We dice glass, quartz and alumina panels on precision saws, and we need a regular supply of diamond dicing blades.
The blade is a consumable: it is clamped on the spindle, worn down and thrown away.

1. Volume: 20,000 blades a year, in several grit grades over time.
2. Work: panels up to 3 mm thick, cut through in one pass and 0.2 mm into the backing. The flanges must stay 0.3 mm clear of the panel.
3. Cut: no wider than 0.5 mm, with edge chips no larger than 0.1 mm.
4. Feed: at least 1.5 mm/s in glass and quartz, without stopping to dress partway through a panel.
5. Mounting: a plain 41 mm g6 boss between two flanges. Their lapped lands run from 58 to 62 mm across and clamp with 1,000 N.
6. Room: the guard takes blades up to 78 mm across.
7. Speed: 20,000 rpm in use. The blade must not burst at 30,000 rpm.
8. Balance: no more than 2 N of rotating force on the air spindle at working speed.
9. Power and cooling: the cut draws up to 400 W, under 1 to 2 l/min of deionised water at 20 to 25 °C, sometimes with surfactant or dissolved carbon dioxide.
10. Cleanliness: nothing may rub off or wash off onto the panel except normal cutting slurry.
11. Cost: aim for a works cost of 15 euros or less per blade.
12. Maker: a medium-sized abrasives firm with plating baths, a machine shop, furnaces and ovens, presses, lapping and grinding machines. It buys in powders, metal strip, turned parts, castings and packaging.

## Design

**What the cut and the spindle demand**

1. **Reach.** The blade must stand out 3.0 + 0.2 + 0.3 = 3.5 mm beyond the 62 mm flanges when worn out. A new blade needs more, because every cut wears the rim.

2. **Cutting load.** At 20,000 rpm a 70 mm rim moves at π × 0.070 × 20,000 / 60 = 73 m/s. At 400 W the cutting force is 400 / 73 = 5.5 N, and the torque is 5.5 × 0.035 = 0.19 N m. This load is small. Spin and side stiffness govern the design.

**How far the rim may stand out**

3. **Outside diameter 70 mm.** This gives (70 − 62) / 2 = 4.0 mm of exposure, so 0.5 mm of radius can wear away. A 69 mm blade would start at 3.5 mm, with nothing to wear. The guard would take 78 mm, but 8 mm of exposure would bend about 2³ = 8 times as far under the same side push.

4. **Thickness 0.40 ±0.01 mm.** The exposure is then about ten thicknesses, which is my working limit for a thin wheel. A 0.3 mm blade would bend (0.4 / 0.3)³ = 2.4 times as far. A 0.5 mm blade uses up the whole permitted cut width before any wobble. I estimate a cut of 0.41 to 0.44 mm from this blade.

**One abrasive ring or a rim on a core**

5. **Abrasive throughout.** A metal core with an abrasive rim is the real alternative. With the joint at 62 mm, the abrasive area falls to (70² − 62²) / (70² − 41²) = 33%. But that joint is a 0.4 mm edge at the flange rim, where a side push bends the blade hardest. Moving the joint inside the clamped lands, to 56 mm, raises the abrasive area to 55%. I judge that a thin core and a joining step would cost more than the abrasive they save, though I have not costed them. I choose a plain ring of one material.

6. **Square rim, plain faces.** The grains are the cutting edges, so the rim needs no teeth or bevel. A square rim gives the cut straight walls. Flat faces let both flange lands seat fully.

**A bond that lets go of dull grains**

7. **Phenolic resin (bakelite) bond.** Metal and electroplated nickel bonds wear more slowly, but they hold grains after they go dull. Force and chipping then rise, and the operator has to stop and dress. A resin bond releases dull grains and exposes fresh ones. It wears faster, and I accept that.

8. **Blend by volume.**
   - 25% friable synthetic diamond, D54 (270/325 mesh). The grains are about half the permitted chip size and under a fifth of the blade thickness.
   - 20% silicon carbide F800, to stiffen the bond and slow its wear.
   - 7% graphite, 2 µm, as a dry lubricant.
   - 45% phenolic novolac powder with 9% hexamine.
   - 3% pores.

   The density is 0.25 × 3.52 + 0.20 × 3.2 + 0.07 × 2.2 + 0.45 × 1.3 = 2.26 g/cm³. The ring's volume is 1.01 cm³, so it weighs 2.3 g.

9. **No coating.** The lapped composite stays bare, so there is no paint or oil to reach the panel. Cured phenolic bears the cooling water, but not strong alkali.

**Centring and driving a 2.3 g ring**

10. **Bore 41 H7.** On the 41 g6 boss the diametral play is 0.009 to 0.050 mm. A tighter bore risks cracking a thin, brittle ring during mounting.

11. **Friction drive.** With an assumed friction of 0.15, the rear land alone carries 0.15 × 1,000 N × 0.030 m = 4.5 N m, against the 0.19 N m needed. The bore therefore stays a plain circle, with no notch to start a crack.

12. **Burst.** Hoop stress peaks at the bore: density × rim speed² × (0.825 + 0.175 × (41/70)²). That is 11 MPa at 20,000 rpm and 24 MPa at 30,000 rpm. I assume a strength of 50 MPa, which spin tests must confirm. The blade is rated at 22,000 rpm, where the stress is 13 MPa.

13. **Balance depends on even thickness.** I ask for faces parallel within 0.005 mm. A wedge of that size across the blade moves its centre of mass by about 0.07 mm, which is 0.7 N at 20,000 rpm. Boss play adds 0.25 N, and 0.01 mm of rim run-out adds under 0.1 N. The total is about 1.1 N.

**Making a flat ring without wasting more diamond than we must**

14. **Press each ring to shape.** Cutting rings from a pressed plate would use only about half of each 70.3 mm square. At 20,000 a year and 15 euros each, a ring mould is the better choice. One mould shape can serve several grit grades.

15. **Blank 70.3 × 1.0 × 40.7 mm.** It carries 0.3 mm of stock on each face and 0.15 mm a side at bore and rim. Hot pressing needs one even thickness and no undercut, and the plain ring gives both.

16. **Making sequence.**
   - Dry, sieve and blend the bought powders.
   - Weigh about 5.83 g into the ring mould, level it and hot press at about 175 °C.
   - Cure in an oven at about 190 °C, stacked between flat plates.
   - Lap both faces equally with silicon carbide, so that the ring stays flat.
   - True the bore, then true the rim located from the bore.
   - Gauge, spin a sample, wash, dry and pack flat between foam.

   The recipe and the press and oven times still need cutting and burst tests.

17. **Bought items.** These are the four powders, the lapping grit and the packaging. The blade has no bought components.

**Mounting order on the saw**

18. The factory assembles nothing. The operator:
   - checks the blade for chips and wipes both flanges;
   - slides the blade over the boss against the rear land;
   - fits the front flange and tightens it;
   - closes the guard, then starts the water and the spindle;
   - dresses the rim true and sets the cutting height.

**Check against the brief**

- **1, volume and grades:** to be tested. One mould shape serves any grade whose grains stay under a fifth of the thickness. At an estimated 10 minutes a pressing, 20,000 blades take about 3,300 hours, so a single shift needs two moulds.
- **2, depth:** met, with 4.0 mm against 3.5 mm. With the diameter 0.1 mm under size and the first truing done, about 0.4 mm of radius is left to wear.
- **3, cut width and chips:** to be tested. The width is estimated at up to 0.44 mm.
- **4, feed without dressing:** to be tested.
- **5, mounting:** met. The bore clears the boss by 0.009 to 0.050 mm, and both lands lie wholly on the faces.
- **6, guard:** met, at 70 mm.
- **7, speed:** to be tested. The calculated stress at 30,000 rpm is 24 MPa, about half the assumed strength.
- **8, balance:** to be tested. The calculated force is 1.1 N, without any unevenness in the blend.
- **9, power and cooling:** friction drive is met by calculation. At 1 l/min, 400 W warms the water by about 6 K. The bond should last to about 150 °C, so the blade must never cut dry. Cooling at the rim itself is to be tested. Dissolved carbon dioxide makes only a weak acid, which cured phenolic bears; any surfactant must not be strongly alkaline.
- **10, cleanliness:** to be tested. There is no coating to shed, but the wash must remove loose graphite and lapping grit.
- **11, cost:** not costed. It serves this aim to press single rings, share the mould and leave out a core. The full 5.83 g charge, press time and finishing must be priced against the 15 euros before release.
- **12, maker:** met for shaping, which uses the firm's presses, ovens, lapping and grinding machines. The spin tests need a rig that isn't on its list, so one must be found before release.

**Weak spots I accept**

- Only 2.3 / 5.83 = 39% of each charge ends up in the blade. The 1.0 mm blank is a cautious start for our press. A 0.5 mm blank would keep about 78% and is the first saving to try.
- Blade life is unknown, and the soft bond shortens it.
- The ring also slides onto a 40 mm boss, where it could sit 0.5 mm off centre and pull with about 5 N. The packet must state the 41 mm boss.

design.py (build123d, millimetres) builds the pieces and their assembly, and ends with product, the parts list, where each made piece names the folder of its shop programs. Its other words: bodies: what moves as one, the first standing still; order: each copy with the way it comes from, and how far; show: about six seconds of the product at work; stands: false if it is held, hung or bolted down; spins: how it spins; part_of: the larger machine; yearly: how many are made in a year; spec: the ratings, loads, sizes and flows of such a product.

FILE: design.py
from math import pi

from build123d import *


OUTSIDE_D = 70
THICKNESS = 0.4
BORE_D = 41  # H7, on a blade flange whose boss is 41 g6
CENTRE = (0, 0, OUTSIDE_D / 2)  # upright, as on the saw's level spindle
AXIS = (0, 1, 0)
RATED_RPM = 22000  # 81 m/s at the rim

BOND = "bakelite"
# Each powder's share of the volume, and its g/cm3; the other 3% are pores
BLEND = {
    "friable synthetic diamond D54": (0.25, 3.52),  # 270/325 mesh, concentration 100: for glass, quartz and alumina
    "silicon carbide F800": (0.20, 3.2),  # stiffens the bond and slows its wear
    "graphite 2 um": (0.07, 2.2),  # dry lubricant
    BOND: (0.45, 1.3),  # unfilled novolac powder with 9% hexamine
}


def ring_grams(outside_d, bore_d, thickness):
    """Grams of each powder in a ring of the blend."""
    cm3 = pi / 4 * (outside_d ** 2 - bore_d ** 2) * thickness / 1000
    return {powder: cm3 * share * density for powder, (share, density) in BLEND.items()}


def make_blade():
    """Shape 1A8: abrasive throughout, with no core; the grit in the square rim does the cutting."""
    with BuildPart() as blade:
        with BuildSketch():
            Circle(OUTSIDE_D / 2)
            Circle(BORE_D / 2, mode=Mode.SUBTRACT)
        extrude(amount=THICKNESS)
    return blade.part


if __name__ == "__main__":
    blade = make_blade()
    assembly = Compound(children=[
        Location(CENTRE, (90, 0, 0)) * blade,  # Blade-1
    ])

product = {
    "name": "1A8 resin-bond diamond dicing blade",
    "yearly": 20000,
    "part_of": "dicing saw",
    "stands": False,  # clamped between the saw's flanges, which drive it by friction
    # Bare lapped composite, matt black with a sparkle of grit
    "pieces": {"Blade": {"folder": "blade", "material": BOND, "finish": "#1b1a18 plastic",
                         "blend_by_volume": {powder: share for powder, (share, _) in BLEND.items()}}},
    "bodies": {"blade": ["Blade-1"]},
    "order": [{"put": ["Blade-1"]}],
    "spins": {"axis": AXIS, "at": CENTRE},
    "show": [{"move": {"spin": 1440}, "seconds": 6, "steady": True}],
    "spec": {
        "size": [OUTSIDE_D, THICKNESS, OUTSIDE_D],
        "mates": [["Blade-1", "ring blade", CENTRE, AXIS]],
        "rpm": RATED_RPM,
        "grams": round(sum(ring_grams(OUTSIDE_D, BORE_D, THICKNESS).values()), 1),
        "wetted": ["Blade-1"],
        "meets": ["deionised water"],
        "range_c": [15, 60],
    },
}
